We have a rental firm asking for a 7-inch FPV quadcopter. They hire them out to film crews and survey teams, and hirers crash them, land them on gravel and throw them in vans. When only the structure breaks, their bench technician must get it flying again with hand tools and no soldering. Reckon on 5,000 aircraft a year. It should weigh 470 g without the battery and carry 1.5 kg slung under the middle, 2 kg at the very most. They want 25 N of thrust at each rotor flat out. Ready to fly, with propellers and aerials on but no battery, it has to drop into a case pocket 450 x 450 mm and 90 mm deep. Outdoor use in dry weather, dust and damp grass included.

It has to work with what they already stock: six-cell packs, 25.2 V full, about 9 N in weight, with XT60 plugs; 19 mm analogue cameras with M2 side screws; 5.8 GHz video at 2.5 W with an SMA aerial; 915 MHz control. Spare motors bought elsewhere should fit too, so four M3 screws on a 19 mm circle, and M5 studs for the propellers. Pilots set the camera by hand, anywhere from level to at least 40 degrees up.

Build cost needs to stay under about $180, or the rental sums don't work. We run moulding presses, a board line, lathes and mills, a router and a press shop. Outside we have the usual people for casting, forging, wire, sheet metal, printing, rubber and heat treatment, plus catalogue parts. Tell me plainly if any of this can't be met.

# The design

**What the aircraft has to lift**

With a 9 N pack and 1.5 kg slung below, a 0.5 kg aircraft weighs about 28.6 N, or 7.2 N a rotor. At 2 kg it is 8.4 N a rotor. The structure's worst load in flight is full throttle: 25 N up at each motor. With 2 kg slung, 100 N is 3 times the weight, so the payload then pulls 3 x 19.6 = 59 N down at the middle.

**Where the rotors go**

Sizes are from the middle of the motor pattern, with x across and y aft. The discs are a nominal 177.8 mm across.

| Motor pattern, 295 diagonal | Gap side by side | Gap fore and aft | Result |
|---|---|---|---|
| Square, 208.6 each way | 31 | 31 | discs overlap the sides of the 45 wide nose |
| Wide, 223 x 193 | 45 | 15 | nose and tail of the decks stay out of the wash |

I take the wide pattern. Propellers of like hand stand on the diagonals, so their torques cancel.

The payload needs the underside, so the pack goes on top. There are no legs; the aircraft lands on the eight screw heads under its middle.

A plain window in the middle of the clamp plate would leave the payload nothing to hang from. So a bar 8 wide crosses it, and the sling loops over the bar, in the 5 of room under the main plate. The bar doesn't stand below the plate. At 59 N the bar, 14 long and 3 thick, bears (59 x 14 / 4) / (8 x 3² / 6) = 17 MPa, and the plate beside its windows (29.5 x 24.5) / (26 x 3² / 6) = 19 MPa. The laminate bears about 100, but less at notches and in a snatch, so a load test must confirm it.

A video aerial standing straight up from the tail would reach about 150 mm, and the case allows 90. So its stem runs aft between the rear discs and then bends upright. That brings the height to 78.

**Arms that can be thrown away**

A one-piece frame would be a 260 x 220 plate, scrapped by one broken corner. Separate arms cost eight screws and a clamp plate, and meet the repair demand for the arms.

Each arm is 12 wide near its root and stands about 108 out from the plates. At 25 N the moment is 2.7 N m, and the stress 2,700 / (12 x 5² / 6) = 54 MPa.

| Arm | Rise at motor, FL³/3EI | Tilt | Verdict |
|---|---|---|---|
| Phenolic, 5 thick (7 GPa) | 12 mm | 9.5° | too soft |
| Phenolic, 10 thick | 1.5 mm | 1.2° | stiff, but nearly twice the carbon arm's mass |
| Carbon, 5 thick (55 GPa) | 1.5 mm | 1.2° | chosen, bought as a stock spare |

One arm serves all four corners, turned over for two of them. The roots lie between a 3 mm main plate and a 3 mm clamp plate, a box 11 deep. With the roots' own give I estimate 2.3 mm and 1.6 degrees at the motor, still to be tested.

That box lets the body plates be phenolic laminate, which is where the cost aim bites: carbon goes only into the long cantilevers.

**Thrust, torque and the motor**

The least power for 25 N from a 7-inch disc is T^1.5 / √(2ρA) = 125 / 0.244 = 512 W. At 21,500 rpm that is 0.23 N m.

| Case, each rotor | Ideal torque | Motor gives |
|---|---|---|
| Hover, 1.5 kg payload | 0.065 N m | 0.146 N m rated (20 A) |
| Hover, 2 kg payload | 0.076 N m | 0.146 N m rated |
| 25 N, flat out | 0.23 N m | 0.38 N m peak (52 A) |

With 2 kg, hover stays within the rated torque if the propeller reaches 52% of the ideal. Flat out, it must reach 0.227 / 0.38 = 60%. A peak of 42 A would give only 0.307 N m and ask for 74%, which is a lot for this size, so the motor runs up to 52 A, all that the bought stator bears.

The drive is direct: a 28 x 7 stator inside a bell with fourteen magnets and a 0.2 air gap. A reducer would add parts to break. We buy the wound stators, magnets and bearings and make the metalwork, so the renter can also have shafts and bells as spares.

Thrust pulls the shaft up. An M3 screw, a washer and an O-ring carry it to the lower 6 x 12 x 4 bearing, which sits against a shoulder in the base. The O-ring takes out end play, but all 25 N pass through it, so its give and wear need an endurance test; if it fails, the washer stops on the bearing 0.8 up.

The flux ring's wall is 1.4. Half a pole's flux, 1.2 T x 5.2 x 7 / 2 = 22 µWb, gives about 1.6 T over 14 mm². A 1.0 wall would need 2.2 T, and the steel would saturate.

**Pieces, materials and processes**

| Pieces | Material | Process, and what it asks |
|---|---|---|
| Main, clamp, top and camera plates, lips | phenolic laminate | routed; flat, with rounded inside corners |
| Battery pads | EPDM rubber | die-cut, one die for each outline and hand |
| Motor base, bell cap | aluminium 7075-T6 | turned, milled, anodised; fits bored in one chucking |
| Flux ring | mild steel S235 | turned from tube, painted |
| Shaft | stainless steel 420 | turned, hardened, ground |
| Propellers | PC | moulded, two hands; 1.05 wall up to a short bevel |
| Tail bracket | TPU | moulded, with a slide for the aerial jack |
| Antenna cap and floor | ABS | moulded, then welded together |
| Antenna lobes | brass C260 | bent wire |
| Two boards | FR4 | etched, placed, reflowed, then coated with sockets and solder pads masked; the pads are coated once soldered |

Bought: arms, standoffs, press nuts, screws, camera, transmitter, receiver, 915 MHz dipole, coaxial stem, plugs, ties and the pack's two straps.

**Camera and aerials**

Two plates stand 19 apart between the decks and hold the camera by its side screws. The lower pair of screws runs in arc slots that stop the tilt at 0 and 45 degrees. The top deck is notched for the raised lens.

The dipole snaps into clips on the soft tail bracket, 83.5 aft of the rear motors. At 24.5 aft it would lie under the rear discs, about 13 below the blades, and about 5 N at a tip, by estimate, would lift it into them. Out here its tips pass √(45.5² + 82.3²) - 88.9 = 5 outside the discs, for 3.6 g of longer struts.

**Power and wiring**

The speed controller sits under the flight controller on rubber grommets, on a 30.5 square. Three leads run flat along each arm, and a cover 40 long keeps a bent blade off their middle stretch. A 1000 µF capacitor lies across the battery pads. The signal outlets have 3, 4 and 6 ways, so no plug fits another's socket.

There is no fuse: a blown one would drop the aircraft.

**Assembly and repair**

1. Build the motors.
2. Press the nuts into the main plate and drive the stack screws up through it.
3. Add arms, clamp plate, standoffs and lips from below and above.
4. Fit motors, speed controller, leads, then flight controller.
5. Fit radios, tail, aerials and camera.
6. Close the top deck, stick on the pads, and fit the propellers last.

To change an arm, free the motor (four screws) and its leads, take out the arm's two root screws, slacken the other six and slide it out. The leads stay soldered. The stack screws come out through holes in the clamp plate.

**Check against the brief**

| Target | Verdict |
|---|---|
| 5,000 a year | suits moulding, routing and turning; capacity to be confirmed |
| 470 g without battery | missed: estimated at 505 g; the plates, motor bases and bell caps must be lightened as far as their strength, still to be worked out, allows, but can hardly give up 35 g and the 12 or so that the motor plugs below add, and the flux rings must keep their wall; will the firm take the rest? |
| 1.5 kg payload, 2 kg at most | to be tested: hover torque is within the rating if the propeller reaches 52% of the ideal, and motor heating is unproven; the clamp plate's recessed sling bar must be tested well above 59 N; no hook or sling is included |
| 25 N a rotor | to be tested: at 52 A the motor peaks at 0.0073 x 52 = 0.38 N m, so the propeller must reach 0.227 / 0.38 = 60% of the ideal. That is likely for this size but leaves no margin, and it may fall short; 52 A is all the bought stator bears, so a worse propeller would need a heavier motor |
| 450 x 450 x 90 | met: 401 x 404 x 78 |
| Pack, XT60, camera, SMA, radio bands | met: XT60, 40 V transistors, 19 between the camera plates, SMA jack, 5.8 GHz and 915 MHz radios; the video aerial's match is still to be measured; two straps for the pack go in the box, and add about 5 g each to the pack |
| M3 on 19 circle, M5 stud | met: arm slots for 16 to 19 circles, M5 x 0.8 stud |
| Tilt to 40 degrees or more, by hand | range met: 0 to 45; by hand missed: the four thread-locked M2 screws need a key, so thumb screws or a friction hold must replace them |
| Structural repair without soldering | missed for the motor base, else met, as spare main plates come with their nuts pressed in; a dead motor or a broken motor base does need soldering, so the motor leads, those of spares included, need plugs under a larger cover, at about a gram for each of the twelve. Still to be worked out are a plug that bears 20 A for long and 52 A for seconds, and room for three of them on an arm 10 to 12 wide |
| Dry outdoor use, dust, damp grass | to be tested: the boards are coated but open, with bare sockets, and the bearings are only shielded |
| Crashes, gravel, vans | not shown: the clamp plate lies only 1.65 off the ground, so drop tests on gravel must settle whether it needs skids |
| $180 | not costed, so quotes and our own process costs must come before release; phenolic plates, stock arms and one arm for all corners serve it |

Weak spots, all still open:

- Full throttle can draw 4 x 52 = 208 A through a 60 A battery plug, so it is for seconds only. The flight controller holds it to that by cutting back to 60 A; a heating test sets the seconds, and if they are too few the firm must be asked about a larger plug.
- The model that follows has none of the lighter parts, motor plugs, hand-set camera hold and longer camera plates asked for here; they, the costing and the blade roots' spin test hold up its release.
- The heat of the speed controller, and of the 11 W video transmitter out of the wash, needs measuring on a first article; either may need more heat sink.
- The dipole's range must be tested in its place behind the discs, with the video on, and so must the sway of its soft struts, which stand out 76.
- At mid tilt the lens rim stands about 1.3 mm ahead of its side plates, so they must reach further forward.
- The blade roots need a spin test above 21,500 rpm before any flight, and more thickness if they fail.

design.py (build123d, millimetres) builds the pieces and their assembly, and ends with product, the parts list, where each made piece names the folder of its shop programs. Its other words: bodies: what moves as one, the first standing still; joins: how the copies of a body hold; joints: a tree, each at 0 in the pose drawn; holds_by: the pair that keeps a setting, or hand, or load; stops: copies that meet at the end of a range; cables: drawn only; order: each copy with the way it comes from, and how far; show: about six seconds of the product at work; in_place: wound, tied or threaded where it sits; carries: the load of its use; yearly: how many are made in a year; spec: the ratings, loads, sizes and flows of such a product; drives: what moves each axis; tools: tool points with their payload; balances: it walks, flies, swims or balances. Part 1 of 2:

FILE: design.py
import math
from build123d import *

# 7 inch FPV quadcopter. The nose points to -y, so the aircraft's own right side is -x.
# The frame is of the Mark4 7 inch pattern. The arms, which bend under the thrust, are that pattern's stock arms of 3K carbon (55 GPa).
# Main and clamp plate hold their roots in a box 11 deep: at full thrust a motor rises 2.3 mm and tilts 1.6 degrees.

UP = (Align.CENTER, Align.CENTER, Align.MIN)
DOWN = (Align.CENTER, Align.CENTER, Align.MAX)

# ---- Fasteners
M3, M3_CLEAR, M2, M2_CLEAR = 3, 3.2, 2, 2.2
HEAD_D, HEAD_H = 5.7, 1.65  # ISO 7380 M3
M2_WASHER_D, M2_WASHER_T = 5, 0.3  # ISO 7089 M2
PRESS_NUT_D, PRESS_NUT_H, PRESS_NUT_HOLE, PRESS_NUT_SHANK = 6.3, 1.5, 4.2, 1.5
PRESS_NUT_GRIP = 0.08  # the knurl's crests, 4.6 across, cut their own grooves in the laminate; the shank is drawn plain and this much tight
PROP_NUT_H = 6.8

# ---- Decks, from the floor up; the aircraft stands on its arm screws
CLAMP_T, ARM_T, MAIN_T = 3, 5, 3
TOP_T, SIDE_T = 2, 2
PAD_T, GRAIN_PITCH, GRAIN_W, GRAIN_DEPTH = 3, 1.6, 0.5, 0.15  # the pads hold the pack clear of the screw heads
FRONT_LIP_T, REAR_LIP_T = 2.5, 1.5
POST_D, POST_H = 6, 25
Z_CLAMP = HEAD_H
Z_ARM = Z_CLAMP + CLAMP_T
Z_MAIN = Z_ARM + ARM_T
Z_DECK = Z_MAIN + MAIN_T
Z_TOP = Z_DECK + POST_H
Z_PAD = Z_TOP + TOP_T

# ---- Plan; outlines are corners (x, y, radius) of the +x half
MOTOR_X, MOTOR_Y, ARM_ANGLE = 111.5, 96.5, 35
QUADRANTS = [(-1, -1), (1, -1), (1, 1), (-1, 1)]
ROTORS = ["front right", "front left", "rear left", "rear right"]
PROP_ANGLES = [-2, 177, 178, 7]
NOSE_POST, INNER_POST, TAIL_POST, ARM_BOLT = (18, -76.5), (11.2, 39), (11.5, 96.5), (21.4, 28.5)
STACK = 30.5  # flight stack pattern, M3
BAY_Y = 70  # middle of the rear bay's spare 30.5 pattern
TOP_EDGE = [(9.5, -87, 1), (14.5, -87, 5), (22.7, -78.5, 6), (22.7, -73.5, 4), (17.2, -67.5, 2), (17.2, -47.5, 3), (18.3, -45, 3), (18.3, -34, 3), (15, -30, 2), (15, 32.5, 3),
            (18.8, 37, 3), (18.8, 45.5, 3), (15.8, 49, 3), (15, 60, 20), (11.5, 80, 3), (15.5, 85, 3), (15.5, 98, 5), (8, 103.5, 1), (6.2, 100, 3), (6.2, 92, 6)]
NOSE_NOTCH_Y, NOSE_NOTCH_R = -89, 9.7
DIAMOND_Y, DIAMOND_W, DIAMOND_L = -47, 10, 9
TOP_WINDOWS = [[(1.7, -27, 1.3), (11.5, -27, 1.3), (1.7, -15.5, 1.3)], [(1.7, 29.7, 1.3), (1.7, 18, 1.3), (11.5, 29.7, 1.3)],
               [(5, 47, 1.3), (8.2, 47, 1.3), (7.8, 55, 3), (9.2, 59.5, 2), (8, 70, 1.3), (4.4, 70, 1.3), (5.8, 60, 2), (4, 56.5, 2)]]
FRONT_PAD = [(5.8, -16.5, 2), (8.8, -22, 1), (14.3, -14.5, 3), (14.3, 18.5, 3), (9, 24, 1.5), (5.8, 18, 3), (5.8, 9, 3), (3.3, 5, 3), (3.3, -2.5, 3), (5.8, -7, 3)]
REAR_PAD = [(10.3, 43, 1), (15.3, 48.5, 3), (15, 59, 20), (11.2, 81.5, 5), (5, 88.8, 2), (1.8, 88.8, 1), (1.8, 79, 2), (8, 72.5, 3), (9, 60, 3), (5.5, 54.5, 3), (6.8, 48, 3)]
NOSE_EDGE = [(6.5, -93, 2), (8.5, -96.5, 1), (14, -95.5, 6), (20, -86, 10), (22.5, -75, 5)]
WAIST_EDGE = [(20, 10.5, 2), (22.3, 13.5, 2), (22.5, 19, 3), (28, 27.5, 4), (23.5, 34, 4), (17.5, 39, 4)]
TAIL_EDGE = [(15.5, 93, 2), (15.5, 100.5, 4), (8, 103, 3)]
BAY_EDGE = [(17.5, 48, 2), (20.5, 52, 3), (20.5, 57, 3), (18, 60.5, 2), (18, 80.5, 2), (20.5, 83, 3), (20.5, 87.5, 3)]
MAIN_WINDOWS = [(-84, 9, 11), (-66, 10, 10), (0, 9, 22), (68, 7, 18), (94, 12, 8)]  # y, width, length
SIDE_X, TAB_YS, TAB_LS = 10.5, (-78.5, -55), (6, 4)  # camera plates: 19 mm bay; slots' places and lengths
SLOT_W, SLOT_R, TAB_LESS, RELIEF_R = 2.2, 0.85, 1.2, 0.85
SIDE_EDGE = [(-51, 0, 0.5), (-51, 4, 1.5), (-61, 9, 3), (-61, 16, 3), (-51, 21, 1.5), (-51, POST_H, 0.5), (-86, POST_H, 3), (-98, 17, 4), (-98, 8, 4), (-91, 0, 3)]  # (y, height)

# ---- Arm: u runs out along it from the motor's axis, v across
ARM_W, ARM_NECK_W, ARM_ROOT_U, ARM_TAPER_U = 12, 10, -105, -80
ARM_TIP = [(-19, ARM_NECK_W / 2, 12), (-9.5, 13, 4.5), (0, 10, 5), (8.5, 11, 6)]
ARM_POINT = (25, 0, 3)
ARM_ROOT = [(15, 44, 4), (6, 44.5, 4), (0.1, 38, 1), (0.1, 28, 1), (21.5, 22, 4), (27.3, 27, 3)]  # in plan; the roots of a pair butt
MOTOR_PCD, SMALL_PCD, SHAFT_HOLE = 19, 16, 8  # 4 x M3 motor patterns
TAPE_US, TAPE_WS, TAPE_T = (-86, -93), (6, 7), 0.5
TIE_U, TIE_W, TIE_T, TIE_RISE = -100.4, 4.8, 1.2, 4
SLEEVE_U, SLEEVE_L = -14, 19
COVER_U, COVER_L, COVER_W, COVER_H, COVER_WALL = -43, 40, 8, 3.1, 0.5

# ---- Motor 2807, heights over its mounting face
FOOT_D, FOOT_H, SCALLOP_AT, SCALLOP_R = 29, 3.4, 16.5, 8.3
STATOR_D, STATOR_H, STATOR_BORE, STATOR_Z, TEETH = 28, 7, 14, 6.5, 12
YOKE_D, TOOTH_W, SHOE_T, SLOT_GAP, COIL_RISE = 16.8, 2.4, 0.8, 1.6, 2.2
STEP_D, GLUE = 15.6, 0.04
BEARING_BORE, BEARING_D, BEARING_W, INNER_RING_D = 6, 12, 4, 7.7  # MR126
BALL_CIRCLE, BALL_D = 8.8, 1.8
BEARING_ZS, LAND_D, MOUTH_D = (3.2, 10), 10.6, 12.4
BEARING_SEAT = BEARING_D + 0.03  # bonded, not pressed: a press that outlasts a bored seat's scatter would pinch the balls
TUBE_TOP = BEARING_ZS[1] + BEARING_W
BELL_D, RING_BORE, RING_Z, RING_H, RING_EDGE = 33.5, 30.7, 5, 10, 0.2  # the ring's wall carries the magnets' flux from pole to pole
POLES, MAGNET_ARC, AIR_GAP = 14, 21, 0.2
SPACER_W, SPACER_H = 1.1, 1.5  # teeth on the cap's skirt that set the magnets' pitch, 0.05 clear a side
CUP_D, CUP_Z, RIM_Z, CROWN_Z, SEAT_D, SEAT_Z = 29, 16.3, 17.4, 19.3, 13, 20
SPOKES, SPOKE_W, VENT_IN, VENT_OUT, VENT_R = 6, 2.2, 7.8, 14, 1.3
SEAT_GROOVES, GROOVE_DEPTH = 16, 0.25
SHAFT_Z, SHAFT_TOP, COLLAR_D, SHAFT_PRESS, SHAFT_SLIP = 2.4, 34.5, 7.5, 0.025, 0.01
STUD_D, STUD_PITCH, STUD_Z, THREAD_Z = 5, 0.8, 19.8, 25.5  # M5 propeller stud
UNDERCUT_W, UNDERCUT, TIP_HOLE_D, TIP_HOLE_L, END_THREAD_L, END_DRILL_L = 0.8, 0.2, 2, 6, 6, 8
WASHER_D, WASHER_T, O_RING_CORD = 8, 0.5, 1
EDGE, LEAD_U = 0.3, -12

# ---- Propeller 7 x 4 x 3; stations are (radius, half chord in plan, blade angle, thickness)
PROP_D, BLADES, HUB_D, HUB_H, HUB_BORE = 177.8, 3, 15, 7, 5.1
BLADE_Z, CAMBER, DRAFT = 3.2, 0.035, 1
BLADE = [(5, 4, 20, 3.4), (10, 6.4, 21.5, 3), (16, 7.9, 22, 2.6), (24, 8.5, 22, 2.3), (33, 8.5, 21.5, 2), (43, 8, 20.5, 1.75),
         (53, 7.1, 17, 1.55), (63, 6, 14.5, 1.35), (73, 4.7, 12.5, 1.2), (82, 3.4, 11.2, 1.15), (90, 2.3, 10.2, 1.1)]
TRAILING_EDGE, BEVEL_L, BLADE_WALL = 0.3, 0.8, 1.05  # the blade keeps the least wall that fills up to a short bevel, where a racing blade's tapers all the way
AEROFOIL = [(0, 0), (0.5, 0.25), (0.87, 0.55), (1, 0.82), (1, 0.99), (1, 0.96), (1, 0.76), (1, 0.42), (1, 0)]  # at squared eighths of the chord: shares of that wall, and of what is thicker
POCKETS, POCKET_AT, POCKET_D, POCKET_DEPTH = 6, 5.1, 2.4, 4.5
TIP_R = 3

# ---- Board stack but for the motor pads
BOARD_T, GROMMET_HOLE, GROMMET_D, GROMMET_SHORT, GROMMET_LONG = 1.6, 4, 6, 2.5, 4
ESC_W, ESC_TAB_W, ESC_TAB_Y, FC_W, FC_WAIST, BOARD_R = 41, 19, 25.5, 38, 33, 3
GROMMET_H = GROMMET_SHORT + BOARD_T + GROMMET_LONG
Z_STACK = Z_DECK + PRESS_NUT_H
Z_ESC = Z_STACK + GROMMET_SHORT
Z_FC = Z_STACK + GROMMET_H + GROMMET_LONG
PHASE_PAD_X, PHASE_PITCH, PHASE_HOLE, BATTERY_PAD, BATTERY_HOLE = 18.7, 3.9, 1.6, (4.8, 22), 3.3
LEAD_RISE = 2.7  # a motor lead's middle over the board, clear of the transistors
SOCKET_H, SOCKET_FRONT, SOCKET_BACK, PLUG_OUT = 2.9, 2.6, 1.7, 1.8  # JST SH, 1.0 pitch
ESC_SOCKET_Y, FC_SOCKET_Y, FC_SOCKET_X = -17.2, 15.7, 5
HARNESS = ["GND", "VBAT", "M1", "M2", "M3", "M4", "CURRENT", "GND"]  # the eight ways between the boards
# Each outlet has its own number of ways, so that no plug fits another's socket
CAMERA_WAYS = ["+5V", "GND", "CAMERA"]
VIDEO_WAYS = ["+12V", "+12V", "GND", "GND", "VIDEO", "VTX_DATA"]
RADIO_WAYS = ["+5V", "GND", "RADIO_TX", "RADIO_RX"]
CAP_D, CAP_L, CAP_Y, CAP_RISE, CAP_LEG, CAP_PAD, CAP_HOLE = 10, 20, 30, 1.2, 0.6, (2.5, 24), 0.9
CAP_FOAM_T = 2
PHASE_D, TINNED_D, LEAD_D, SIGNAL_D, PIGTAIL_D, FEED_D = 2.2, 1.8, 4.4, 0.8, 1.8, 1.1

# ---- Camera, transmitter and receiver
CAMERA_AT, CAMERA_TILT, CAMERA_W, CAMERA_BACK, CAMERA_FRONT = (0, -81.5, Z_DECK + POST_H / 2), 15, 19, 7, 3
LENS_D, LENS_TIP = 14, 16.5
TILT_MOST, STOP_R, CAMERA_THREAD_L = 45, 5.5, 4.5  # the lower pair of screws runs in arc slots
FOAM_T = 1
VTX_AT, VTX_W, VTX_L, VTX_BOARD_H, VTX_H, VTX_LEDGE, FIN_PITCH = (6, 69, Z_DECK + FOAM_T), 24, 28, 3.5, 9, 4, 2.6
VTX_TIE_Y, VTX_TIE_W, MMCX_Y, MMCX_OUT = 78, 3.6, 65, 2.4
RX_AT, RX_W, RX_L, RX_H = (-13, 71, Z_DECK + FOAM_T), 10, 17, 4

# ---- Tail
SLEEVE_D, SLEEVE_H, SLEEVE_GRIP, STRUT_W, STRUT_H = 9, 12, 0.25, 3, 10
Z_STRUT = Z_DECK + STRUT_H / 2  # the bracket is widest here, where its mould parts
CLIP_X, CLIP_W, CLIP_L, CLIP_MOUTH = 20.5, 4.5, 6.5, 1.6
DIPOLE_AT, DIPOLE_SPAN, DIPOLE_D, BOOM_D, STUB_L, STUB_DIP = (0, 180, 16), 132, 1.3, 3, 8, 8  # its tips pass 5 outside the rear discs
SMA_AT, SMA_D, SMA_FLAT, SMA_AF, SMA_HEX_H, SMA_BACK = (0, 101, 24), 6.35, 5.85, 8, 3, 9  # SMA bulkhead, 1/4-36
SMA_HOLE, SMA_HOLE_FLAT, SMA_WASHER_D, SMA_WASHER_T = 6.5, 6, 10, 0.5  # the SMA panel hole with its flat
LUG_T, LUG_TOP, LUG_FRONT, LUG_POCKET = 2.5, 30, 96.5, 7.9  # the pocket grips the jack's hexagon
STEM_D, STEM_R, NECK_D, NECK_H = 4, 15, 7, 7
STEM_LEGS = [(22, 16), (63.5, 69)]  # straight run, then bend
DOME_D, DOME_TOP_D, DOME_H, DOME_R, DISH_D, DISH, DOME_WALL = 38, 30.5, 14.5, 5, 14, 0.8, 1.3
FLOOR_D, RIM_H, BEAD, BEAD_H = 36, 0.6, 0.3, 1.5
LOBES, LOBE_R, LOBE_SPAN, LOBE_WIRE, LOBE_CORNER, LOBE_Z, LOBE_TILT = 3, 14.7, 105, 0.8, 1.2, 2, 45  # 51.7 of wire, one wave at 5.8 GHz
SHIELD_D, DIELECTRIC_D, DIELECTRIC_BARE, CORE_D, CORE_RISE = 3.6, 3, 1, 1.4, 2.4  # RG402's stripped end; its centre wire is tinned
RAMP_X, RAMP_T, RAMP_RUN = 11, 1.3, 7.8
XT60_AT, XT60_LEAN, XT60_W, XT60_T, XT60_H, SHEATH_H, XT60_PITCH, CUP_END = (0, 113, 40), 35, 15.7, 8.1, 14.5, 8, 7.2, 4.5


def sin(degrees):
    return math.sin(math.radians(degrees))


def cos(degrees):
    return math.cos(math.radians(degrees))


def tan(degrees):
    return math.tan(math.radians(degrees))


def pair(point):
    return [(-point[0], point[1]), point]


def four(point):
    return [(sx * point[0], sy * point[1]) for sx, sy in QUADRANTS]


def across(corners):
    """The same corners on the other side of the centre line, in running order."""
    return [(-x, y, r) for x, y, r in reversed(corners)]


def fore(corners):
    """The same corners ahead of the cross axis, in running order."""
    return [(x, -y, r) for x, y, r in reversed(corners)]


def outline(corners, plane=Plane.XY):
    """A face through corners (x, y) or (x, y, radius)."""
    points, bends = [Vector(c[0], c[1]) for c in corners], []
    for before, at, after, corner in zip(points[-1:] + points, points, points[1:] + points[:1], corners):
        a, b, radius = (before - at).normalized(), (after - at).normalized(), corner[2] if len(corner) > 2 else 0
        reach = radius and radius / tan(a.get_angle(b) / 2)
        bends.append((at + a * reach, at + b * reach, -a))
    with BuildSketch() as face:
        with BuildLine():
            for (start, end, way), following in zip(bends, bends[1:] + bends[:1]):
                if start != end:
                    TangentArc(start, end, tangent=way)
                if end != following[0]:
                    Line(end, following[0])
        make_face()
    return plane * face.sketch


def turned(corners):
    """The half section (radius, height) of a round piece."""
    return outline(corners, Plane.XZ)


def to_arm(x, y):
    """A point of the plan as (u, v) on the rear left arm."""
    dx, dy = x - MOTOR_X, y - MOTOR_Y
    return dx * cos(ARM_ANGLE) + dy * sin(ARM_ANGLE), dy * cos(ARM_ANGLE) - dx * sin(ARM_ANGLE)


def on_arm(u, v):
    return MOTOR_X + u * cos(ARM_ANGLE) - v * sin(ARM_ANGLE), MOTOR_Y + u * sin(ARM_ANGLE) + v * cos(ARM_ANGLE)


POSTS = pair(NOSE_POST) + four(INNER_POST) + pair(TAIL_POST)
STACK_HOLES = four((STACK / 2, STACK / 2))
CAMERA_SCREWS = [(side, y) for y in (0, -STOP_R) for side in (-1, 1)]
MOTOR_HOLES = four((MOTOR_PCD / 2 * cos(45), MOTOR_PCD / 2 * sin(45)))


# ================================================================ Frame

def tab_slots():
    with BuildSketch() as slots:
        for y, length in zip(TAB_YS, TAB_LS):
            with Locations(*pair((SIDE_X, y))):
                RectangleRounded(SLOT_W, length, SLOT_R)
    return slots.sketch


def make_top_plate():
    with BuildPart() as plate:
        extrude(outline(TOP_EDGE + across(TOP_EDGE)), TOP_T)
        with BuildSketch():
            with Locations((0, NOSE_NOTCH_Y)):
                Circle(NOSE_NOTCH_R)  # room for the lens as it tilts up
            add(outline([(0, DIAMOND_Y - DIAMOND_L, 1.5), (DIAMOND_W, DIAMOND_Y, 1.5), (0, DIAMOND_Y + DIAMOND_L, 1.5), (-DIAMOND_W, DIAMOND_Y, 1.5)]))
            for window in TOP_WINDOWS:
                add([outline(window), outline(across(window))])
            add(tab_slots())
            with Locations(*POSTS):
                Circle(M3_CLEAR / 2)
        extrude(amount=TOP_T, mode=Mode.SUBTRACT)
    return plate.part


def make_main_plate():
    edge = NOSE_EDGE + [(17, -67, 3)] + fore(WAIST_EDGE) + WAIST_EDGE + BAY_EDGE + TAIL_EDGE
    with BuildPart() as plate:
        extrude(outline(edge + across(edge)), MAIN_T)
        with BuildSketch():
            for y, width, length in MAIN_WINDOWS:
                with Locations((0, y)):
                    Circle(width / 2) if width == length else SlotOverall(max(width, length), min(width, length), rotation=90 * (length > width))
            add(tab_slots())
            with Locations((VTX_AT[0] - VTX_W / 2 - SLOT_W / 2, VTX_TIE_Y)):
                RectangleRounded(SLOT_W, VTX_TIE_W + 2, SLOT_R)  # for the transmitter's tie
            with Locations(*POSTS, *[(x, BAY_Y + y) for x, y in STACK_HOLES]):
                Circle(M3_CLEAR / 2)
            with Locations(*four(ARM_BOLT), *STACK_HOLES):
                Circle(PRESS_NUT_HOLE / 2)
        extrude(amount=MAIN_T, mode=Mode.SUBTRACT)
    return plate.part


def make_clamp_plate():
    # Lies under the arm roots
    rear = WAIST_EDGE + [(15, 44.5, 4), (7, 44.5, 3), (3, 39, 3)]
    edge = fore(rear) + rear
    with BuildPart() as plate:
        extrude(outline(edge + across(edge)), CLAMP_T)
        with BuildSketch():
            with Locations((0, -9.5), (0, 9.5)):
                RectangleRounded(14, 11, 3)  # the payload's sling loops over the bar between them
            with Locations(*four(ARM_BOLT), *four(INNER_POST)):
                Circle(M3_CLEAR / 2)
            with Locations(*STACK_HOLES):
                Circle(3)  # a key reaches the stack screws
        extrude(amount=CLAMP_T, mode=Mode.SUBTRACT)
    return plate.part


def lip(edge, post, window, thickness):
    with BuildPart() as plate:
        extrude(outline(edge + across(edge)), thickness)
        with BuildSketch():
            with Locations((0, window[0])):
                SlotOverall(max(window[1:]), min(window[1:]), rotation=90 * (window[2] > window[1]))
            with Locations(*pair(post)):
                Circle(M3_CLEAR / 2)
        extrude(amount=thickness, mode=Mode.SUBTRACT)
    return plate.part


def make_front_lip():
    # Doubles the nose against knocks
    return lip(NOSE_EDGE + [(17.5, -70, 3), (8, -74, 4)], NOSE_POST, MAIN_WINDOWS[0], FRONT_LIP_T)


def make_rear_lip():
    # Doubles the tail
    return lip([(7, 86, 4)] + TAIL_EDGE, TAIL_POST, MAIN_WINDOWS[-1], REAR_LIP_T)


def make_arm():
    side = [(ARM_ROOT_U, ARM_W / 2, 4), (ARM_TAPER_U, ARM_W / 2, 0)] + ARM_TIP
    edge = fore(side)[::-1] + [ARM_POINT] + side[::-1] + [(*to_arm(x, y), r) for x, y, r in ARM_ROOT]
    with BuildPart() as arm:
        extrude(outline(edge), ARM_T)
        with BuildSketch():
            Circle(SHAFT_HOLE / 2)
            with PolarLocations((MOTOR_PCD + SMALL_PCD) / 4, 4, 45):
                SlotCenterToCenter((MOTOR_PCD - SMALL_PCD) / 2, M3_CLEAR)
            add(outline([(12, -4.2, 1.3), (19.5, 0, 1.3), (12, 4.2, 1.3)]))  # lightens the tip
            with Locations(to_arm(*ARM_BOLT), to_arm(*INNER_POST)):
                Circle(M3_CLEAR / 2)
        extrude(amount=ARM_T, mode=Mode.SUBTRACT)
    return arm.part


def make_camera_plate():
    # Drawn flat: its x is the aircraft's y, its y the height over the deck
    with BuildPart() as plate:
        with BuildSketch():
            add(outline(SIDE_EDGE))
            for y, length in zip(TAB_YS, TAB_LS):
                tab = length - TAB_LESS
                with Locations((y, -SIDE_T)):
                    Rectangle(tab, POST_H + SIDE_T + TOP_T, align=(Align.CENTER, Align.MIN))
                with Locations(*[(y + s * (tab / 2 + RELIEF_R), z) for s in (-1, 1) for z in (0, POST_H)]):
                    Circle(RELIEF_R, mode=Mode.SUBTRACT)  # lets the shoulder seat
            with Locations((CAMERA_AT[1], CAMERA_AT[2] - Z_DECK)):
                Circle(M2_CLEAR / 2, mode=Mode.SUBTRACT)
                SlotArc(Edge.make_circle(STOP_R, start_angle=271 - TILT_MOST, end_angle=269), M2_CLEAR, mode=Mode.SUBTRACT)  # ends the tilt
            with Locations((-69, POST_H / 2)):
                SlotOverall(13, 6, rotation=90, mode=Mode.SUBTRACT)
        extrude(amount=SIDE_T)
    return plate.part


def pad(corners):
    """Grip rubber, sold with a diamond grain on its face and adhesive on its back."""
    with BuildPart() as rubber:
        extrude(outline(corners), PAD_T - GRAIN_DEPTH)
        with BuildSketch(Plane.XY.offset(PAD_T - GRAIN_DEPTH)):
            add(outline(corners))
            for angle in (45, -45):
                with Locations(Pos(rubber.part.center().X, rubber.part.center().Y) * Rot(0, 0, angle)):
                    with GridLocations(GRAIN_PITCH, 0, 27, 1):
                        Rectangle(GRAIN_W, 30 * GRAIN_PITCH, mode=Mode.SUBTRACT)
        extrude(amount=GRAIN_DEPTH)
    return rubber.part


def make_front_pad():
    return pad(FRONT_PAD)


def make_rear_pad():
    return pad(REAR_PAD)


def other_hand(part, plane):
    with BuildPart() as twin:
        add(mirror(part, plane, mode=Mode.PRIVATE))
    return twin.part


def make_right_front_pad():
    return other_hand(make_front_pad(), Plane.YZ)


def make_right_rear_pad():
    return other_hand(make_rear_pad(), Plane.YZ)


def make_standoff():
    with BuildPart() as post:
        Cylinder(POST_D / 2, POST_H, align=UP)
        chamfer(post.edges().filter_by(GeomType.CIRCLE), 0.2)
        Cylinder(M3 / 2, POST_H, align=UP, mode=Mode.SUBTRACT)
        chamfer(post.edges().filter_by(GeomType.CIRCLE).sort_by(SortBy.RADIUS)[:2], EDGE)
    return post.part


# ================================================================ Motor

BASE_OUTSIDE = [(FOOT_D / 2 - EDGE, 0), (FOOT_D / 2, EDGE), (FOOT_D / 2, FOOT_H - EDGE), (FOOT_D / 2 - EDGE, FOOT_H), (STEP_D / 2, FOOT_H), (STEP_D / 2, STATOR_Z),
                ((STATOR_BORE - GLUE) / 2, STATOR_Z), ((STATOR_BORE - GLUE) / 2, TUBE_TOP - EDGE), ((STATOR_BORE - GLUE) / 2 - EDGE, TUBE_TOP)]
BASE_UPPER_BORE = [(BEARING_SEAT / 2 + EDGE, TUBE_TOP), (BEARING_SEAT / 2, TUBE_TOP - EDGE), (BEARING_SEAT / 2, BEARING_ZS[1]), (LAND_D / 2, BEARING_ZS[1])]
BASE_LOWER_BORE = [(MOUTH_D / 2 + EDGE, 0), (MOUTH_D / 2, EDGE), (MOUTH_D / 2, BEARING_ZS[0] - 0.5), (BEARING_SEAT / 2, BEARING_ZS[0] - 0.1),
                   (BEARING_SEAT / 2, BEARING_ZS[0] + BEARING_W), (LAND_D / 2, BEARING_ZS[0] + BEARING_W)]


def make_motor_base():
    with BuildPart() as base:
        revolve(turned(BASE_OUTSIDE + BASE_UPPER_BORE + BASE_LOWER_BORE[::-1]), Axis.Z)
        with PolarLocations(SCALLOP_AT, 4):
            Cylinder(SCALLOP_R, FOOT_H, align=UP, mode=Mode.SUBTRACT)  # ways for air and leads
        with Locations(*MOTOR_HOLES):
            Cylinder(M3 / 2, FOOT_H, align=UP, mode=Mode.SUBTRACT)
    return base.part


SPIGOT_Z, SPIGOT_R, RING_TOP = STATOR_Z + STATOR_H, (RING_BORE - GLUE) / 2, RING_Z + RING_H
SKIRT_Z = SPIGOT_Z - SPACER_H
BELL_SKIRT = [(SPIGOT_R - EDGE, SKIRT_Z), (SPIGOT_R, SKIRT_Z + EDGE), (SPIGOT_R, RING_TOP), (BELL_D / 2, RING_TOP)]
BELL_CROWN = [(BELL_D / 2, RIM_Z - 0.8), (BELL_D / 2 - 0.8, RIM_Z), (SEAT_D / 2, CROWN_Z), (SEAT_D / 2, SEAT_Z)]
BELL_CUP = [(CUP_D / 2, SKIRT_Z), (CUP_D / 2, CUP_Z), (BEARING_BORE / 2 + EDGE, CUP_Z), (BEARING_BORE / 2, CUP_Z + EDGE)]


def bell_vent():
    """One window between two spokes, about +x."""
    with BuildSketch() as vent:
        apex = SPOKE_W / 2 / sin(180 / SPOKES)
        Polygon((apex, 0), (BELL_D, -(BELL_D - apex) * tan(180 / SPOKES)), (BELL_D, (BELL_D - apex) * tan(180 / SPOKES)), align=None)
        Circle(VENT_OUT, mode=Mode.INTERSECT)
        Circle(VENT_IN, mode=Mode.SUBTRACT)
        fillet([v for v in vent.vertices() if abs(v.Y) > 0.1], VENT_R)
    return vent.sketch


def make_bell_cap():
    # The finished bell is balanced with dabs of resin, which are left off
    vent = bell_vent()
    groove = outline([(0, SEAT_Z - GROOVE_DEPTH), (2 * GROOVE_DEPTH, SEAT_Z + GROOVE_DEPTH), (-2 * GROOVE_DEPTH, SEAT_Z + GROOVE_DEPTH)], Plane.YZ.offset(STUD_D / 2))
    half = SPACER_W / 2
    spacer = outline([(EDGE - half, SKIRT_Z), (half - EDGE, SKIRT_Z), (half, SKIRT_Z + EDGE), (half, SPIGOT_Z), (-half, SPIGOT_Z), (-half, SKIRT_Z + EDGE)], Plane.YZ.offset(VENT_OUT))
    with BuildPart() as pockets:  # one for each magnet's end
        with Locations((0, 0, SKIRT_Z)):
            Cylinder(BELL_D / 2, SPACER_H, align=UP)
        for k in range(POLES):
            extrude(spacer.rotate(Axis.Z, k * 360 / POLES), 2, mode=Mode.SUBTRACT)
    with BuildPart() as bell:
        revolve(turned(BELL_SKIRT + BELL_CROWN + [(BEARING_BORE / 2, SEAT_Z)] + BELL_CUP[::-1]), Axis.Z)
        add(pockets.part, mode=Mode.SUBTRACT)
        for k in range(SPOKES):
            extrude(vent.rotate(Axis.Z, k * 360 / SPOKES), SEAT_Z, mode=Mode.SUBTRACT)
        for k in range(SEAT_GROOVES):  # the teeth between them bite the propeller's hub
            extrude(groove.rotate(Axis.Z, k * 360 / SEAT_GROOVES), SEAT_D / 2, mode=Mode.SUBTRACT)
    return bell.part


def make_flux_ring():
    with BuildPart() as ring:
        with Locations((0, 0, RING_Z)):
            Cylinder(BELL_D / 2, RING_H, align=UP)
            Cylinder(RING_BORE / 2, RING_H, align=UP, mode=Mode.SUBTRACT)
        chamfer(ring.edges().filter_by(GeomType.CIRCLE).group_by(Axis.Z)[-1], RING_EDGE)
    return ring.part


JOURNAL_R, PRESS_R = (BEARING_BORE - SHAFT_SLIP) / 2, (BEARING_BORE + SHAFT_PRESS) / 2
SHAFT_LOWER = [(JOURNAL_R - EDGE, SHAFT_Z), (JOURNAL_R, SHAFT_Z + EDGE), (JOURNAL_R, TUBE_TOP - UNDERCUT_W), (JOURNAL_R - UNDERCUT, TUBE_TOP - UNDERCUT_W),
               (JOURNAL_R - UNDERCUT, TUBE_TOP), (COLLAR_D / 2, TUBE_TOP)]
SHAFT_UPPER = [(COLLAR_D / 2, CUP_Z), (PRESS_R, CUP_Z), (PRESS_R, STUD_Z - EDGE), (PRESS_R - EDGE, STUD_Z), (STUD_D / 2, STUD_Z), (STUD_D / 2, SHAFT_TOP - 0.6), (STUD_D / 2 - 0.6, SHAFT_TOP)]


def make_shaft():
    point = 1 / tan(59)  # a drill's point, for each mm of radius
    tip_hole = [(TIP_HOLE_D / 2, SHAFT_TOP), (TIP_HOLE_D / 2, SHAFT_TOP - TIP_HOLE_L), (0, SHAFT_TOP - TIP_HOLE_L - point * TIP_HOLE_D / 2)]
    end_hole = [(0, SHAFT_Z + END_DRILL_L + point * 1.25), (1.25, SHAFT_Z + END_DRILL_L), (1.25, SHAFT_Z + END_THREAD_L), (M3 / 2, SHAFT_Z + END_THREAD_L), (M3 / 2, SHAFT_Z)]
    with BuildPart() as shaft:
        revolve(turned(SHAFT_LOWER + SHAFT_UPPER + tip_hole + end_hole), Axis.Z)
    return shaft.part


def make_stator_core():
    with BuildPart() as core:
        with BuildSketch(Plane.XY.offset(STATOR_Z)):
            Circle(STATOR_D / 2)
            Circle(STATOR_D / 2 - SHOE_T, mode=Mode.SUBTRACT)
            with PolarLocations(STATOR_D / 2, TEETH, 180 / TEETH):
                Rectangle(3, SLOT_GAP, mode=Mode.SUBTRACT)
            with PolarLocations((STATOR_D - SHOE_T) / 4, TEETH):
                Rectangle((STATOR_D - SHOE_T) / 2, TOOTH_W)
            Circle(YOKE_D / 2)
            Circle(STATOR_BORE / 2, mode=Mode.SUBTRACT)
        extrude(amount=STATOR_H)
    return core.part


def make_windings():
    inner, outer, under = YOKE_D / 2 + 0.1, STATOR_D / 2 - SHOE_T - 0.5, STATOR_Z - COIL_RISE
    with BuildPart() as coil:
        for r in (inner, outer):
            with BuildSketch(Plane.YZ.offset(r)):
                with Locations((0, STATOR_Z + STATOR_H / 2)):
                    RectangleRounded(2 * r * tan(180 / TEETH) - 0.5, STATOR_H + 2 * COIL_RISE, 1.8)
        loft()
        with Locations((0, 0, STATOR_Z)):
            Box(STATOR_D, TOOTH_W, STATOR_H, align=UP, mode=Mode.SUBTRACT)
    with BuildPart() as windings:
        with PolarLocations(0, TEETH):
            add(coil.part)
        with Locations((0, 0, under - 0.2)):  # the links from coil to coil
            Cylinder(inner + 1.5, 0.8, align=UP)
            Cylinder(inner + 0.5, 0.8, align=UP, mode=Mode.SUBTRACT)
        with Locations((LEAD_U + 1, 0, 0.2)):  # where the three leads are spliced on
            Box(2, 3 * PHASE_D + 0.2, under + 0.6, align=UP)
    return windings.part


def make_magnet():
    with BuildPart() as magnet:
        inner = STATOR_D / 2 + AIR_GAP
        revolve(turned([(inner, STATOR_Z), (SPIGOT_R, STATOR_Z), (SPIGOT_R, SPIGOT_Z), (inner, SPIGOT_Z)]), Axis.Z, MAGNET_ARC)
    return magnet.part


def make_outer_ring():
    shield, race, out = INNER_RING_D / 2 + 0.05, LAND_D / 2, BEARING_D / 2
    with BuildPart() as ring:
        revolve(turned([(shield, 0.3), (race, 0.3), (race, 0), (out, 0), (out, BEARING_W), (race, BEARING_W), (race, BEARING_W - 0.3), (shield, BEARING_W - 0.3)]), Axis.Z)
        with Locations((0, 0, BEARING_W / 2)):
            Torus(BALL_CIRCLE / 2, BALL_D / 2)  # the row of balls
    return ring.part


def tube(outside, bore, height):
    with BuildPart() as ring:
        Cylinder(outside / 2, height, align=UP)
        Cylinder(bore / 2, height, align=UP, mode=Mode.SUBTRACT)
    return ring.part


def make_inner_ring():
    with BuildPart() as ring:
        add(tube(INNER_RING_D, BEARING_BORE, BEARING_W))
        with Locations((0, 0, BEARING_W / 2)):
            Torus(BALL_CIRCLE / 2, BALL_D / 2 + 0.02, mode=Mode.SUBTRACT)  # raceway
    return ring.part


def make_shaft_washer():
    return tube(WASHER_D, M3_CLEAR, WASHER_T)


def make_o_ring():
    with BuildPart() as ring:
        Torus((BEARING_BORE + O_RING_CORD) / 2, O_RING_CORD / 2)
    return ring.part


# ================================================================ Propellers

def camber_point(station, s):
    """(y, z) on the blade's mean line, s from 0 at the leading edge to 1; it turns anticlockwise."""
    _, half, angle, _ = station
    y = half * (1 - 2 * s)
    return y, BLADE_Z + y * tan(angle) + CAMBER * 2 * half * (4 * s * (1 - s) - 0.5)


def blade_section(station):
    """A round nose, the greatest thickness at three tenths of the chord, and a trailing edge bevelled from both sides."""
    _, half, _, thick = station
    shoulder, (end_y, end_z) = 1 - BEVEL_L / (2 * half), camber_point(station, 1)
    rows = [(*camber_point(station, shoulder * (k / 8) ** 2), (BLADE_WALL * wall + (thick - BLADE_WALL) * more) / 2) for k, (wall, more) in enumerate(AEROFOIL)]
    points = [Vector(y, z + t) for y, z, t in rows[::-1]] + [Vector(y, z - t) for y, z, t in rows[1:]]
    with BuildSketch(Plane.YZ.offset(station[0])) as section:
        with BuildLine():
            add(Edge.make_spline(points, parameters=list(range(len(points)))))
            Polyline(points[-1], (end_y, end_z - TRAILING_EDGE / 2), (end_y, end_z + TRAILING_EDGE / 2), points[0])
        make_face()
    return section.sketch


def make_propeller_ccw():
    tip, hub = PROP_D / 2, HUB_D / 2
    plan = [(0, -hub * 2), (tip - 0.1, -hub * 2), (tip - 0.1, -2), (tip - 1, 3.2, TIP_R), (tip - 30, hub * 2), (0, hub * 2)]
    with BuildPart() as blade:
        loft([blade_section(station) for station in BLADE])
        extrude(outline(plan), 2 * HUB_H, both=True, mode=Mode.INTERSECT)  # the raked tip
    with BuildPart() as prop:
        revolve(turned([(0, 0), (hub - BLADE_Z * tan(DRAFT), 0), (hub, BLADE_Z), (hub - (HUB_H - BLADE_Z) * tan(DRAFT), HUB_H, 0.6), (0, HUB_H)]), Axis.Z)
        with PolarLocations(0, BLADES):
            add(blade.part)
        Cylinder(HUB_BORE / 2, HUB_H, align=UP, mode=Mode.SUBTRACT)
        with Locations((0, 0, HUB_H)):
            with PolarLocations(POCKET_AT, POCKETS, 180 / POCKETS):
                Cone(POCKET_D / 2 - POCKET_DEPTH * tan(DRAFT), POCKET_D / 2, POCKET_DEPTH, align=DOWN, mode=Mode.SUBTRACT)
    return prop.part


def make_propeller_cw():
    return other_hand(make_propeller_ccw(), Plane.XZ)


# ================================================================ Boards and what plugs into them

def board(edge):
    with BuildPart() as pcb:
        extrude(outline(edge + across(edge)), BOARD_T)
        with Locations(*STACK_HOLES):
            Cylinder(GROMMET_HOLE / 2, BOARD_T, align=UP, mode=Mode.SUBTRACT)
    return pcb.part


def make_speed_controller():
    half = ESC_W / 2
    with BuildPart() as pcb:
        add(board([(half, -half, BOARD_R), (half, half, BOARD_R), (ESC_TAB_W / 2, half, 1), (ESC_TAB_W / 2, ESC_TAB_Y, 2)]))
        with Locations(*pair(BATTERY_PAD)):
            Hole(BATTERY_HOLE / 2)
        with Locations(*pair(CAP_PAD)):
            Hole(CAP_HOLE / 2)
        with GridLocations(2 * PHASE_PAD_X, PHASE_PITCH, 2, 6):
            Hole(PHASE_HOLE / 2)
    return pcb.part


def make_flight_controller():
    rear = [(FC_WAIST / 2, 10, 1.5), (FC_W / 2, 12.5, 1.5), (FC_W / 2, FC_W / 2, BOARD_R)]  # the waist leaves the motor pads below open to an iron
    return board(fore(rear) + rear)


def make_grommet():
    out, waist, bore, groove = GROMMET_D / 2, GROMMET_HOLE / 2, M3_CLEAR / 2 - 0.05, GROMMET_SHORT + BOARD_T
    with BuildPart() as grommet:
        revolve(turned([(bore, 0), (out, 0, 0.6), (out, GROMMET_SHORT), (waist, GROMMET_SHORT), (waist, groove), (out, groove), (out, GROMMET_H, 0.6), (bore, GROMMET_H)]), Axis.Z)
    return grommet.part


def plug_nose(ways, grip=0):
    """The keyed section that a JST SH plug and its socket share, at the socket's mouth."""
    w = ways / 2 + 0.4 + grip
    return outline([(-w, 0.5), (w, 0.5), (w, 1.7), (w - 0.5, 1.7), (w - 0.5, 2.4), (0.5 - w, 2.4), (0.5 - w, 1.7), (-w, 1.7)], Plane.XZ.offset(SOCKET_FRONT))


def make_socket(ways):
    with BuildPart() as socket:
        with Locations((0, (SOCKET_BACK - SOCKET_FRONT) / 2, 0)):
            Box(ways + 2, SOCKET_FRONT + SOCKET_BACK, SOCKET_H, align=UP)
        extrude(plug_nose(ways), 3.2, dir=(0, 1, 0), mode=Mode.SUBTRACT)
    return socket.part


def make_plug(ways):
    with BuildPart() as plug:
        with Locations((0, -SOCKET_FRONT - PLUG_OUT / 2, SOCKET_H / 2)):
            Box(ways + 1.8, PLUG_OUT, SOCKET_H - 0.4)
        extrude(plug_nose(ways, 0.02), 3.1, dir=(0, 1, 0))
    return plug.part


def make_capacitor():
    # Lies along +y; its legs are bent down through the board
    with BuildPart() as can:
        Cylinder(CAP_D / 2, CAP_L, align=UP, rotation=(-90, 0, 0))
        fillet(can.edges().filter_by(GeomType.CIRCLE), 0.6)
        for x, y in pair(CAP_PAD):
            with BuildLine():
                FilletPolyline((x, 0, 0), (x, y - CAP_Y, 0), (x, y - CAP_Y, -CAP_RISE - BOARD_T - 0.8), radius=0.8)
            with BuildSketch(Plane.XZ):
                with Locations((x, 0)):
                    Circle(CAP_LEG / 2)
            sweep()
    return can.part


def xt60_section(grow, height=0):
    w, t, cut = XT60_W / 2 + grow, XT60_T / 2 + grow, 2.4
    return outline([(w, -t, 0.5), (w, t, 0.5), (cut - w, t), (-w, t - cut), (-w, cut - t), (cut - w, -t)], Plane.XY.offset(height))


def sheath_catches():
    """The two tongues of the plug that lie in notches of its sheath."""
    tongue = [(-2.5, SHEATH_H), (-1, SHEATH_H - 0.8), (1, SHEATH_H - 0.8), (2.5, SHEATH_H)]
    with BuildPart() as catches:
        extrude(outline(tongue, Plane.XZ.offset(XT60_T / 2)), 0.8, dir=(0, 1, 0))
        mirror(about=Plane.XZ)
    return catches.part


def make_battery_plug():
    with BuildPart() as plug:
        extrude(xt60_section(0, SHEATH_H), XT60_H)
        extrude(xt60_section(-0.8, SHEATH_H + XT60_H), -7.5, mode=Mode.SUBTRACT)
        with Locations(*[(1, side * XT60_T / 2, SHEATH_H + XT60_H / 2) for side in (-1, 1)]):
            Box(XT60_W - 4.4, 0.6, XT60_H - 4, mode=Mode.SUBTRACT)  # finger grips, sunk between two rims
        with Locations(*[(0, side * (XT60_T / 2 - 0.8), SHEATH_H + XT60_H) for side in (-1, 1)]):
            Box(1, 1.2, 7.5, align=DOWN)  # guide ribs
        add(sheath_catches())
        with Locations(*pair((XT60_PITCH / 2, 0))):
            add(make_battery_pin(), mode=Mode.SUBTRACT)
    return plug.part


def make_battery_pin():
    # A 3.5 bullet with its solder cup, moulded in by its waist
    low, top = SHEATH_H, SHEATH_H + XT60_H - 1
    with BuildPart() as pin:
        revolve(turned([(0, CUP_END), (2.2, CUP_END), (2.2, low + 2), (1.4, low + 2), (1.4, low + 4), (1.75, low + 4), (1.75, top, 0.7), (0.9, top), (0.9, top - 3.5), (0, top - 3.5)]), Axis.Z)
        with Locations(Pos(0, 0, top) * Rot(0, 0, 45), Pos(0, 0, top) * Rot(0, 0, -45)):
            Box(4, 0.5, 5, align=DOWN, mode=Mode.SUBTRACT)  # slit crosswise, so that it springs
    return pin.part


def make_plug_sheath():
    with BuildPart() as sheath:
        loft([xt60_section(-0.9), xt60_section(-0.1, SHEATH_H / 3)])
        extrude(xt60_section(-0.1, SHEATH_H / 3), SHEATH_H * 2 / 3)
        with BuildSketch():
            SlotCenterToCenter(XT60_PITCH, LEAD_D + 0.3)
        extrude(amount=SHEATH_H, mode=Mode.SUBTRACT)
        add(sheath_catches(), mode=Mode.SUBTRACT)
    return sheath.part


# ================================================================ Camera and radios

def make_camera():
    # Looks along +z; the origin lies on the tilt axis
    out = LENS_D / 2
    with BuildPart() as camera:
        with BuildSketch(Plane.XY.offset(-CAMERA_BACK)):
            RectangleRounded(CAMERA_W, CAMERA_W, 2.5)
        extrude(amount=CAMERA_BACK + CAMERA_FRONT)
        revolve(turned([(0, CAMERA_FRONT), (9.2, CAMERA_FRONT), (8.6, 6, 2), (6.8, 8), (out + 0.3, 8), (out + 0.3, 9.8), (6, 9.8), (6, 11), (out, 11, 0.4),
                        (out, LENS_TIP, 0.5), (out - 1.2, LENS_TIP), (out - 2, LENS_TIP - 1.2), (0, LENS_TIP - 1.2)]), Axis.Z)
        with Locations((0, 0, 8.9)):
            with PolarLocations(out + 0.3, 24):
                Box(0.5, 0.7, 1.8, mode=Mode.SUBTRACT)  # the focus lock ring's knurl
        with Locations(*[(side * (CAMERA_W - CAMERA_THREAD_L) / 2, y, 0) for side, y in CAMERA_SCREWS]):
            Cylinder(M2 / 2, CAMERA_THREAD_L, rotation=(0, 90, 0), mode=Mode.SUBTRACT)
    return camera.part


def make_lens():
    with BuildPart() as lens:
        with BuildSketch(Plane.XZ):
            with BuildLine():
                Polyline((0, 1), (0, 0), (LENS_D / 2 - 2.5, 0))
                TangentArc((0, 1), (LENS_D / 2 - 2.5, 0), tangent=(1, 0))
            make_face()
        revolve(axis=Axis.Z)
    return lens.part


def slab(width, length, height, radius):
    with BuildPart() as block:
        with BuildSketch():
            RectangleRounded(width, length, radius)
        extrude(amount=height)
    return block.part


def make_transmitter():
    with BuildPart() as vtx:
        add(slab(VTX_W, VTX_L, VTX_BOARD_H, 1))
        with Locations((VTX_W / 2, MMCX_Y - VTX_AT[1], VTX_BOARD_H / 2 + 0.2)):
            Cylinder(1.2, 5, rotation=(0, 90, 0), mode=Mode.SUBTRACT)  # MMCX socket
    return vtx.part


def make_heat_sink():
    with BuildPart() as sink:
        add(slab(VTX_W, VTX_L - VTX_LEDGE, VTX_H - VTX_BOARD_H, 0.5))
        with Locations((0, 0, 1.5)):
            with GridLocations(0, FIN_PITCH, 1, 8):
                Box(VTX_W, FIN_PITCH / 2, VTX_H, align=UP, mode=Mode.SUBTRACT)
    return sink.part


def make_mmcx_plug():
    # Right-angle plug: its nose points to -x, its crimp to +y
    with BuildPart() as plug:
        Box(3.6, 3.6, 3.6)
        Cylinder(1.21, MMCX_OUT + 2.4, align=UP, rotation=(0, -90, 0))
        Cylinder(1.3, 6, align=UP, rotation=(-90, 0, 0))
    return plug.part


def make_receiver():
    with BuildPart() as rx:
        add(slab(RX_W, RX_L, RX_H, 1.5))
        fillet(rx.faces().sort_by(Axis.Z)[-1].edges(), 1)  # its heat-shrink sleeve
    return rx.part


def make_transmitter_tape():
    return slab(VTX_W - 4, VTX_L - 2, FOAM_T, 1)


def make_capacitor_tape():
    # The can beds in it, so that its legs carry no knocks
    return slab(CAP_D - 2, CAP_L - 4, CAP_FOAM_T, 1)


def make_receiver_tape():
    return slab(RX_W - 1, RX_L - 2, FOAM_T, 1)


# ================================================================ Tail

SMA_PLANE = Plane(SMA_AT, x_dir=(1, 0, 0), z_dir=(0, 1, 0))


def hexagon(flats, height):
    with BuildSketch(Plane.XY.offset(height)) as face:
        RegularPolygon(flats / 2, 6, major_radius=False)
    return face.sketch


def flatted(diameter, over_flat, height):
    with BuildSketch(Plane.XY.offset(height)) as face:
        Circle(diameter / 2)
        with Locations((0, diameter - over_flat)):
            Rectangle(diameter, diameter, mode=Mode.INTERSECT)
    return face.sketch


def sma_bore(length):
    """The jack's hole and the pocket for its hexagon; a slide draws along their axis."""
    seat, mouth = -LUG_T / 2, -LUG_T / 2 - SMA_HEX_H
    with BuildPart() as bore:
        loft([hexagon(LUG_POCKET, seat), hexagon(LUG_POCKET + 0.05, mouth + EDGE), hexagon(LUG_POCKET + 1, mouth - 0.2), hexagon(LUG_POCKET + 2, mouth - length)], ruled=True)  # with a lead-in
        extrude(flatted(SMA_HOLE, SMA_HOLE_FLAT, seat), LUG_T + 0.5)
    return SMA_PLANE * bore.part

def dipole_seat():
    """The dipole's moulded boom snaps in from below"""
    _, y, z = DIPOLE_AT
    half = CLIP_MOUTH / 2
    with BuildSketch(Plane.YZ.offset(CLIP_X)) as seat:
        with Locations((y, z)):
            Circle(BOOM_D / 2)
        Polygon((y - BOOM_D / 2, Z_DECK), (y + BOOM_D / 2, Z_DECK), (y + half, z - BOOM_D / 2 - 0.2), (y + half, z), (y - half, z), (y - half, z - BOOM_D / 2 - 0.2), align=None)
    return seat.sketch


def make_tail_bracket():
    (px, py), dy = TAIL_POST, DIPOLE_AT[1]
    sleeve, lean, half = SLEEVE_D / 2, tan(DRAFT), STRUT_H / 2
    back = lambda z: SMA_AT[1] + LUG_T / 2 - (z - SMA_AT[2]) * lean
    with BuildPart() as lug:
        extrude(outline([(LUG_FRONT, Z_STRUT), (back(Z_STRUT), Z_STRUT), (back(LUG_TOP), LUG_TOP), (LUG_FRONT + 0.3, LUG_TOP)], Plane.YZ), px, both=True)
        extrude(outline([(-px, Z_STRUT), (px, Z_STRUT), (5.5, LUG_TOP, 3), (-5.5, LUG_TOP, 3)], Plane.XZ), 2 * py, both=True, mode=Mode.INTERSECT)
    with BuildPart() as side:
        wide, narrow = STRUT_W / 2, STRUT_W / 2 - half * lean
        a, b = Vector(px, py + 3.5), Vector(CLIP_X, dy - 2)
        section = Plane(a + Vector(0, 0, Z_STRUT), x_dir=(b - a).cross(Vector(0, 0, 1)), z_dir=a - b)
        extrude(outline([(-wide, 0), (-narrow, -half), (narrow, -half), (wide, 0), (narrow, half), (-narrow, half)], section), (b - a).length, dir=b - a)
        for height in (-half, 0, half):
            with BuildSketch(Plane((CLIP_X, dy, Z_STRUT + height))):
                RectangleRounded(CLIP_W - 2 * abs(height) * lean, CLIP_L - 2 * abs(height) * lean, 0.8)
        loft(ruled=True)
        with Locations((px, py, Z_STRUT)):
            Cone(sleeve, sleeve - (SLEEVE_H - half) * lean, SLEEVE_H - half, align=UP)
            Cone(sleeve - half * lean, sleeve, half, align=DOWN)
        extrude(dipole_seat(), CLIP_W, both=True, mode=Mode.SUBTRACT)
    with BuildPart() as bracket:
        add(side.part)
        mirror(about=Plane.YZ)
        add(lug.part)
        with Locations(*pair(TAIL_POST)):
            Cylinder((POST_D - SLEEVE_GRIP) / 2, Z_TOP, align=UP, mode=Mode.SUBTRACT)
        add(sma_bore(SMA_BACK), mode=Mode.SUBTRACT)
    return bracket.part


def make_dipole():
    half, wire, boom_end = DIPOLE_SPAN / 2, DIPOLE_D / 2, CLIP_X + CLIP_W / 2
    side = [(4, 2.5), (CLIP_X - CLIP_W / 2 - 0.3, BOOM_D / 2 + 0.3), (CLIP_X - CLIP_W / 2 - 0.3, BOOM_D / 2), (boom_end, BOOM_D / 2), (boom_end, wire), (half - 9, wire), (half - 8, 1.2), (half, 1.2, 0.8)]
    with BuildPart() as dipole:
        revolve(outline(side + [(half, 0), (-half, 0)] + [(-c[0], *c[1:]) for c in side[::-1]]), Axis.X)
        Cone(2.2, 1.3, STUB_L, align=UP, rotation=(90 + STUB_DIP, 0, 0))  # strain relief of the feed
    return dipole.part


def make_sma_jack():
    with BuildPart() as jack:
        extrude(hexagon(SMA_AF, -LUG_T / 2), -SMA_HEX_H)
        extrude(flatted(SMA_D, SMA_FLAT, -LUG_T / 2), 10)
        with Locations((0, 0, -LUG_T / 2)):
            Cylinder(2, SMA_BACK - LUG_T / 2, align=DOWN)
    return jack.part


def make_sma_washer():
    return tube(SMA_WASHER_D, SMA_HOLE, SMA_WASHER_T)


def make_sma_nut():
    with BuildPart() as nut:
        extrude(hexagon(SMA_AF, 0), 2)
        Cylinder(SMA_D / 2, 2, align=UP, mode=Mode.SUBTRACT)
    return nut.part


def make_sma_plug():
    with BuildPart() as plug:
        extrude(hexagon(SMA_AF, 4.5), 8)
        revolve(turned([(0, 4.5), (3.9, 4.5), (4.7, 5), (4.7, 12), (3.9, 12.5), (0, 12.5)]), Axis.Z, mode=Mode.INTERSECT)
        Cylinder(SMA_D / 2, 10 - LUG_T / 2, align=UP, mode=Mode.SUBTRACT)
    return plug.part


def after_leg(run, bend):
    return Pos(0, -STEM_R, run) * Rot(bend, 0, 0) * Pos(0, STEM_R, 0)


# The cap's rim plane, as seen from the SMA jack
CAP_PLACE = after_leg(*STEM_LEGS[0]) * after_leg(*STEM_LEGS[1]) * Pos(0, 0, NECK_H)


def make_antenna_stem():
    shield_top = LOBE_Z + LOBE_WIRE
    bare_top, tip = shield_top + DIELECTRIC_BARE, LOBE_Z + CORE_RISE + LOBE_WIRE
    with BuildPart() as feed:  # shield, dielectric and centre wire, bared in steps
        revolve(turned([(0, -NECK_H), (STEM_D / 2, -NECK_H), (STEM_D / 2, DOME_WALL), (SHIELD_D / 2, DOME_WALL), (SHIELD_D / 2, shield_top), (DIELECTRIC_D / 2, shield_top),
                        (DIELECTRIC_D / 2, bare_top), (CORE_D / 2, bare_top), (CORE_D / 2, tip), (0, tip)]), Axis.Z)
    (first, first_bend), (second, second_bend) = STEM_LEGS
    with BuildPart() as stem:
        with BuildLine(Plane.YZ):
            leg = JernArc((0, first), (0, 1), STEM_R, first_bend)
            leg = Line(leg @ 1, leg @ 1 + (leg % 1) * second)
            JernArc(leg @ 1, leg % 1, STEM_R, second_bend)
        with BuildSketch(Plane.XY.offset(first)):
            Circle(STEM_D / 2)
        sweep()
        revolve(turned([(0, 12.5), (2.9, 12.5), (2.9, 18), (STEM_D / 2, first - 1), (STEM_D / 2, first), (0, first)]), Axis.Z)  # the plug's boot
        add(CAP_PLACE * feed.part)
    return stem.part


FLOOR_EDGE = [(FLOOR_D / 2, 0), (FLOOR_D / 2, RIM_H), (FLOOR_D / 2 - 0.15, DOME_WALL)]


def dome(wall):
    """Half section of the antenna cap's outside, with the bead round its rim, or of the room that lies `wall` inside it."""
    top, foot = DOME_H - wall, DOME_D / 2 - BEAD - wall
    rim = [(foot, 0), (foot, BEAD_H)] if wall else [(DOME_D / 2, 0), (DOME_D / 2, BEAD_H, BEAD / 2), (foot, BEAD_H)]
    return rim + [(DOME_TOP_D / 2 - wall * 0.8, top, DOME_R - wall), (DISH_D / 2 + 1.8, top, 2), (DISH_D / 2, top - DISH, 1), (0, top - DISH), (0, 0)]


def make_antenna_cap():
    with BuildPart() as cap:
        revolve(turned(dome(0)), Axis.Z)
        revolve(turned(dome(DOME_WALL)), Axis.Z, mode=Mode.SUBTRACT)
        revolve(turned([(0, 0)] + FLOOR_EDGE + [(0, DOME_WALL)]), Axis.Z, mode=Mode.SUBTRACT)  # seat of the floor
    return cap.part


def make_antenna_floor():
    # Closes the cap from below
    bore, notch = (STEM_D + 0.15) / 2, LOBE_Z - LOBE_WIRE / 2 / cos(LOBE_TILT)
    top = notch + RAMP_RUN * tan(LOBE_TILT)
    root, crest = RAMP_T / 2, RAMP_T / 2 - top * tan(DRAFT)
    with BuildPart() as ramp:  # a lobe lies on its slope while it is soldered, with the lower leg in the notch
        extrude(outline([(-2.2, RIM_H), (RAMP_RUN + 1.2, RIM_H), (RAMP_RUN + 1, top), (RAMP_RUN, top), (0, notch), (-1, notch + 1), (-2, notch + 1)], Plane.YZ.offset(RAMP_X)), RAMP_T, both=True)
        extrude(outline([(RAMP_X - root, 0), (RAMP_X + root, 0), (RAMP_X + crest, top), (RAMP_X - crest, top)], Plane.XZ), FLOOR_D, both=True, mode=Mode.INTERSECT)
    with BuildPart() as floor:
        revolve(turned([(bore, -NECK_H), (NECK_D / 2 - 0.4, -NECK_H), (NECK_D / 2, 0, 0.8), *FLOOR_EDGE, (bore, DOME_WALL)]), Axis.Z)
        with PolarLocations(0, LOBES):
            add(ramp.part)
    return floor.part


# A lobe is drawn flat. Its lower leg starts on the shield; its upper leg ends in a foot that runs level to the centre wire
LOBE_SKEW = math.degrees(math.asin(LOBE_CORNER / (LOBE_R - LOBE_CORNER)))
LOBE_LEG = (LOBE_R - LOBE_CORNER) * cos(LOBE_SKEW)
LOBE_UP, LOBE_OUT = Vector(0, sin(LOBE_TILT), cos(LOBE_TILT)), Vector(cos(LOBE_SPAN), sin(LOBE_SPAN))
LOBE_SLOPE = 90 - LOBE_UP.get_angle(LOBE_OUT)
LOBE_KNEE = LOBE_OUT * CORE_RISE / sin(LOBE_SLOPE)
LOBE_TOE = LOBE_UP * CORE_RISE + (LOBE_KNEE - LOBE_UP * CORE_RISE).normalized() * CORE_D / 2


def lobe_path():
    with BuildLine() as path:
        leg = Line((SHIELD_D / 2, 0), (LOBE_LEG, 0))
        for radius, angle in ((LOBE_CORNER, 90 + LOBE_SKEW), (LOBE_R, LOBE_SPAN - 2 * LOBE_SKEW), (LOBE_CORNER, 90 + LOBE_SKEW)):
            leg = JernArc(leg @ 1, leg % 1, radius, angle)
        FilletPolyline(leg @ 1, LOBE_KNEE, LOBE_TOE, radius=LOBE_CORNER)
    return path.wire()


def make_antenna_lobe():
    with BuildPart() as lobe:
        with BuildSketch(Plane.YZ.offset(SHIELD_D / 2)):
            Circle(LOBE_WIRE / 2)
        sweep(path=lobe_path())
    return lobe.part


# ================================================================ Bands and fasteners

def band(inside, thickness, width):
    """A closed strap round the corners `inside` (y, z), `width` along x."""
    with BuildPart() as strap:
        with BuildSketch(Plane.YZ):
            add(outline(inside))
            offset(amount=thickness)
            add(outline(inside), mode=Mode.SUBTRACT)
        extrude(amount=width / 2, both=True)
    return strap.part


def round_arm(rise):
    half, wires = ARM_W / 2, 1.5 * PHASE_D + 1
    return [(-half, -ARM_T), (half, -ARM_T), (half, 0), (wires, rise, 1), (-wires, rise, 1), (-half, 0)]


def cable_tie(inside, width, head_at, head):
    with BuildPart() as tie:
        add(band(inside, TIE_T, width))
        with Locations((0, *head_at)):
            Box(width + 2, *head)
    return tie.part


def make_tape_band(width):
    return band(round_arm(PHASE_D + 0.3), TAPE_T, width)


def make_arm_tie():
    return cable_tie(round_arm(TIE_RISE), TIE_W, (ARM_W / 2 + 2.4, -1.5), (4.6, 6))
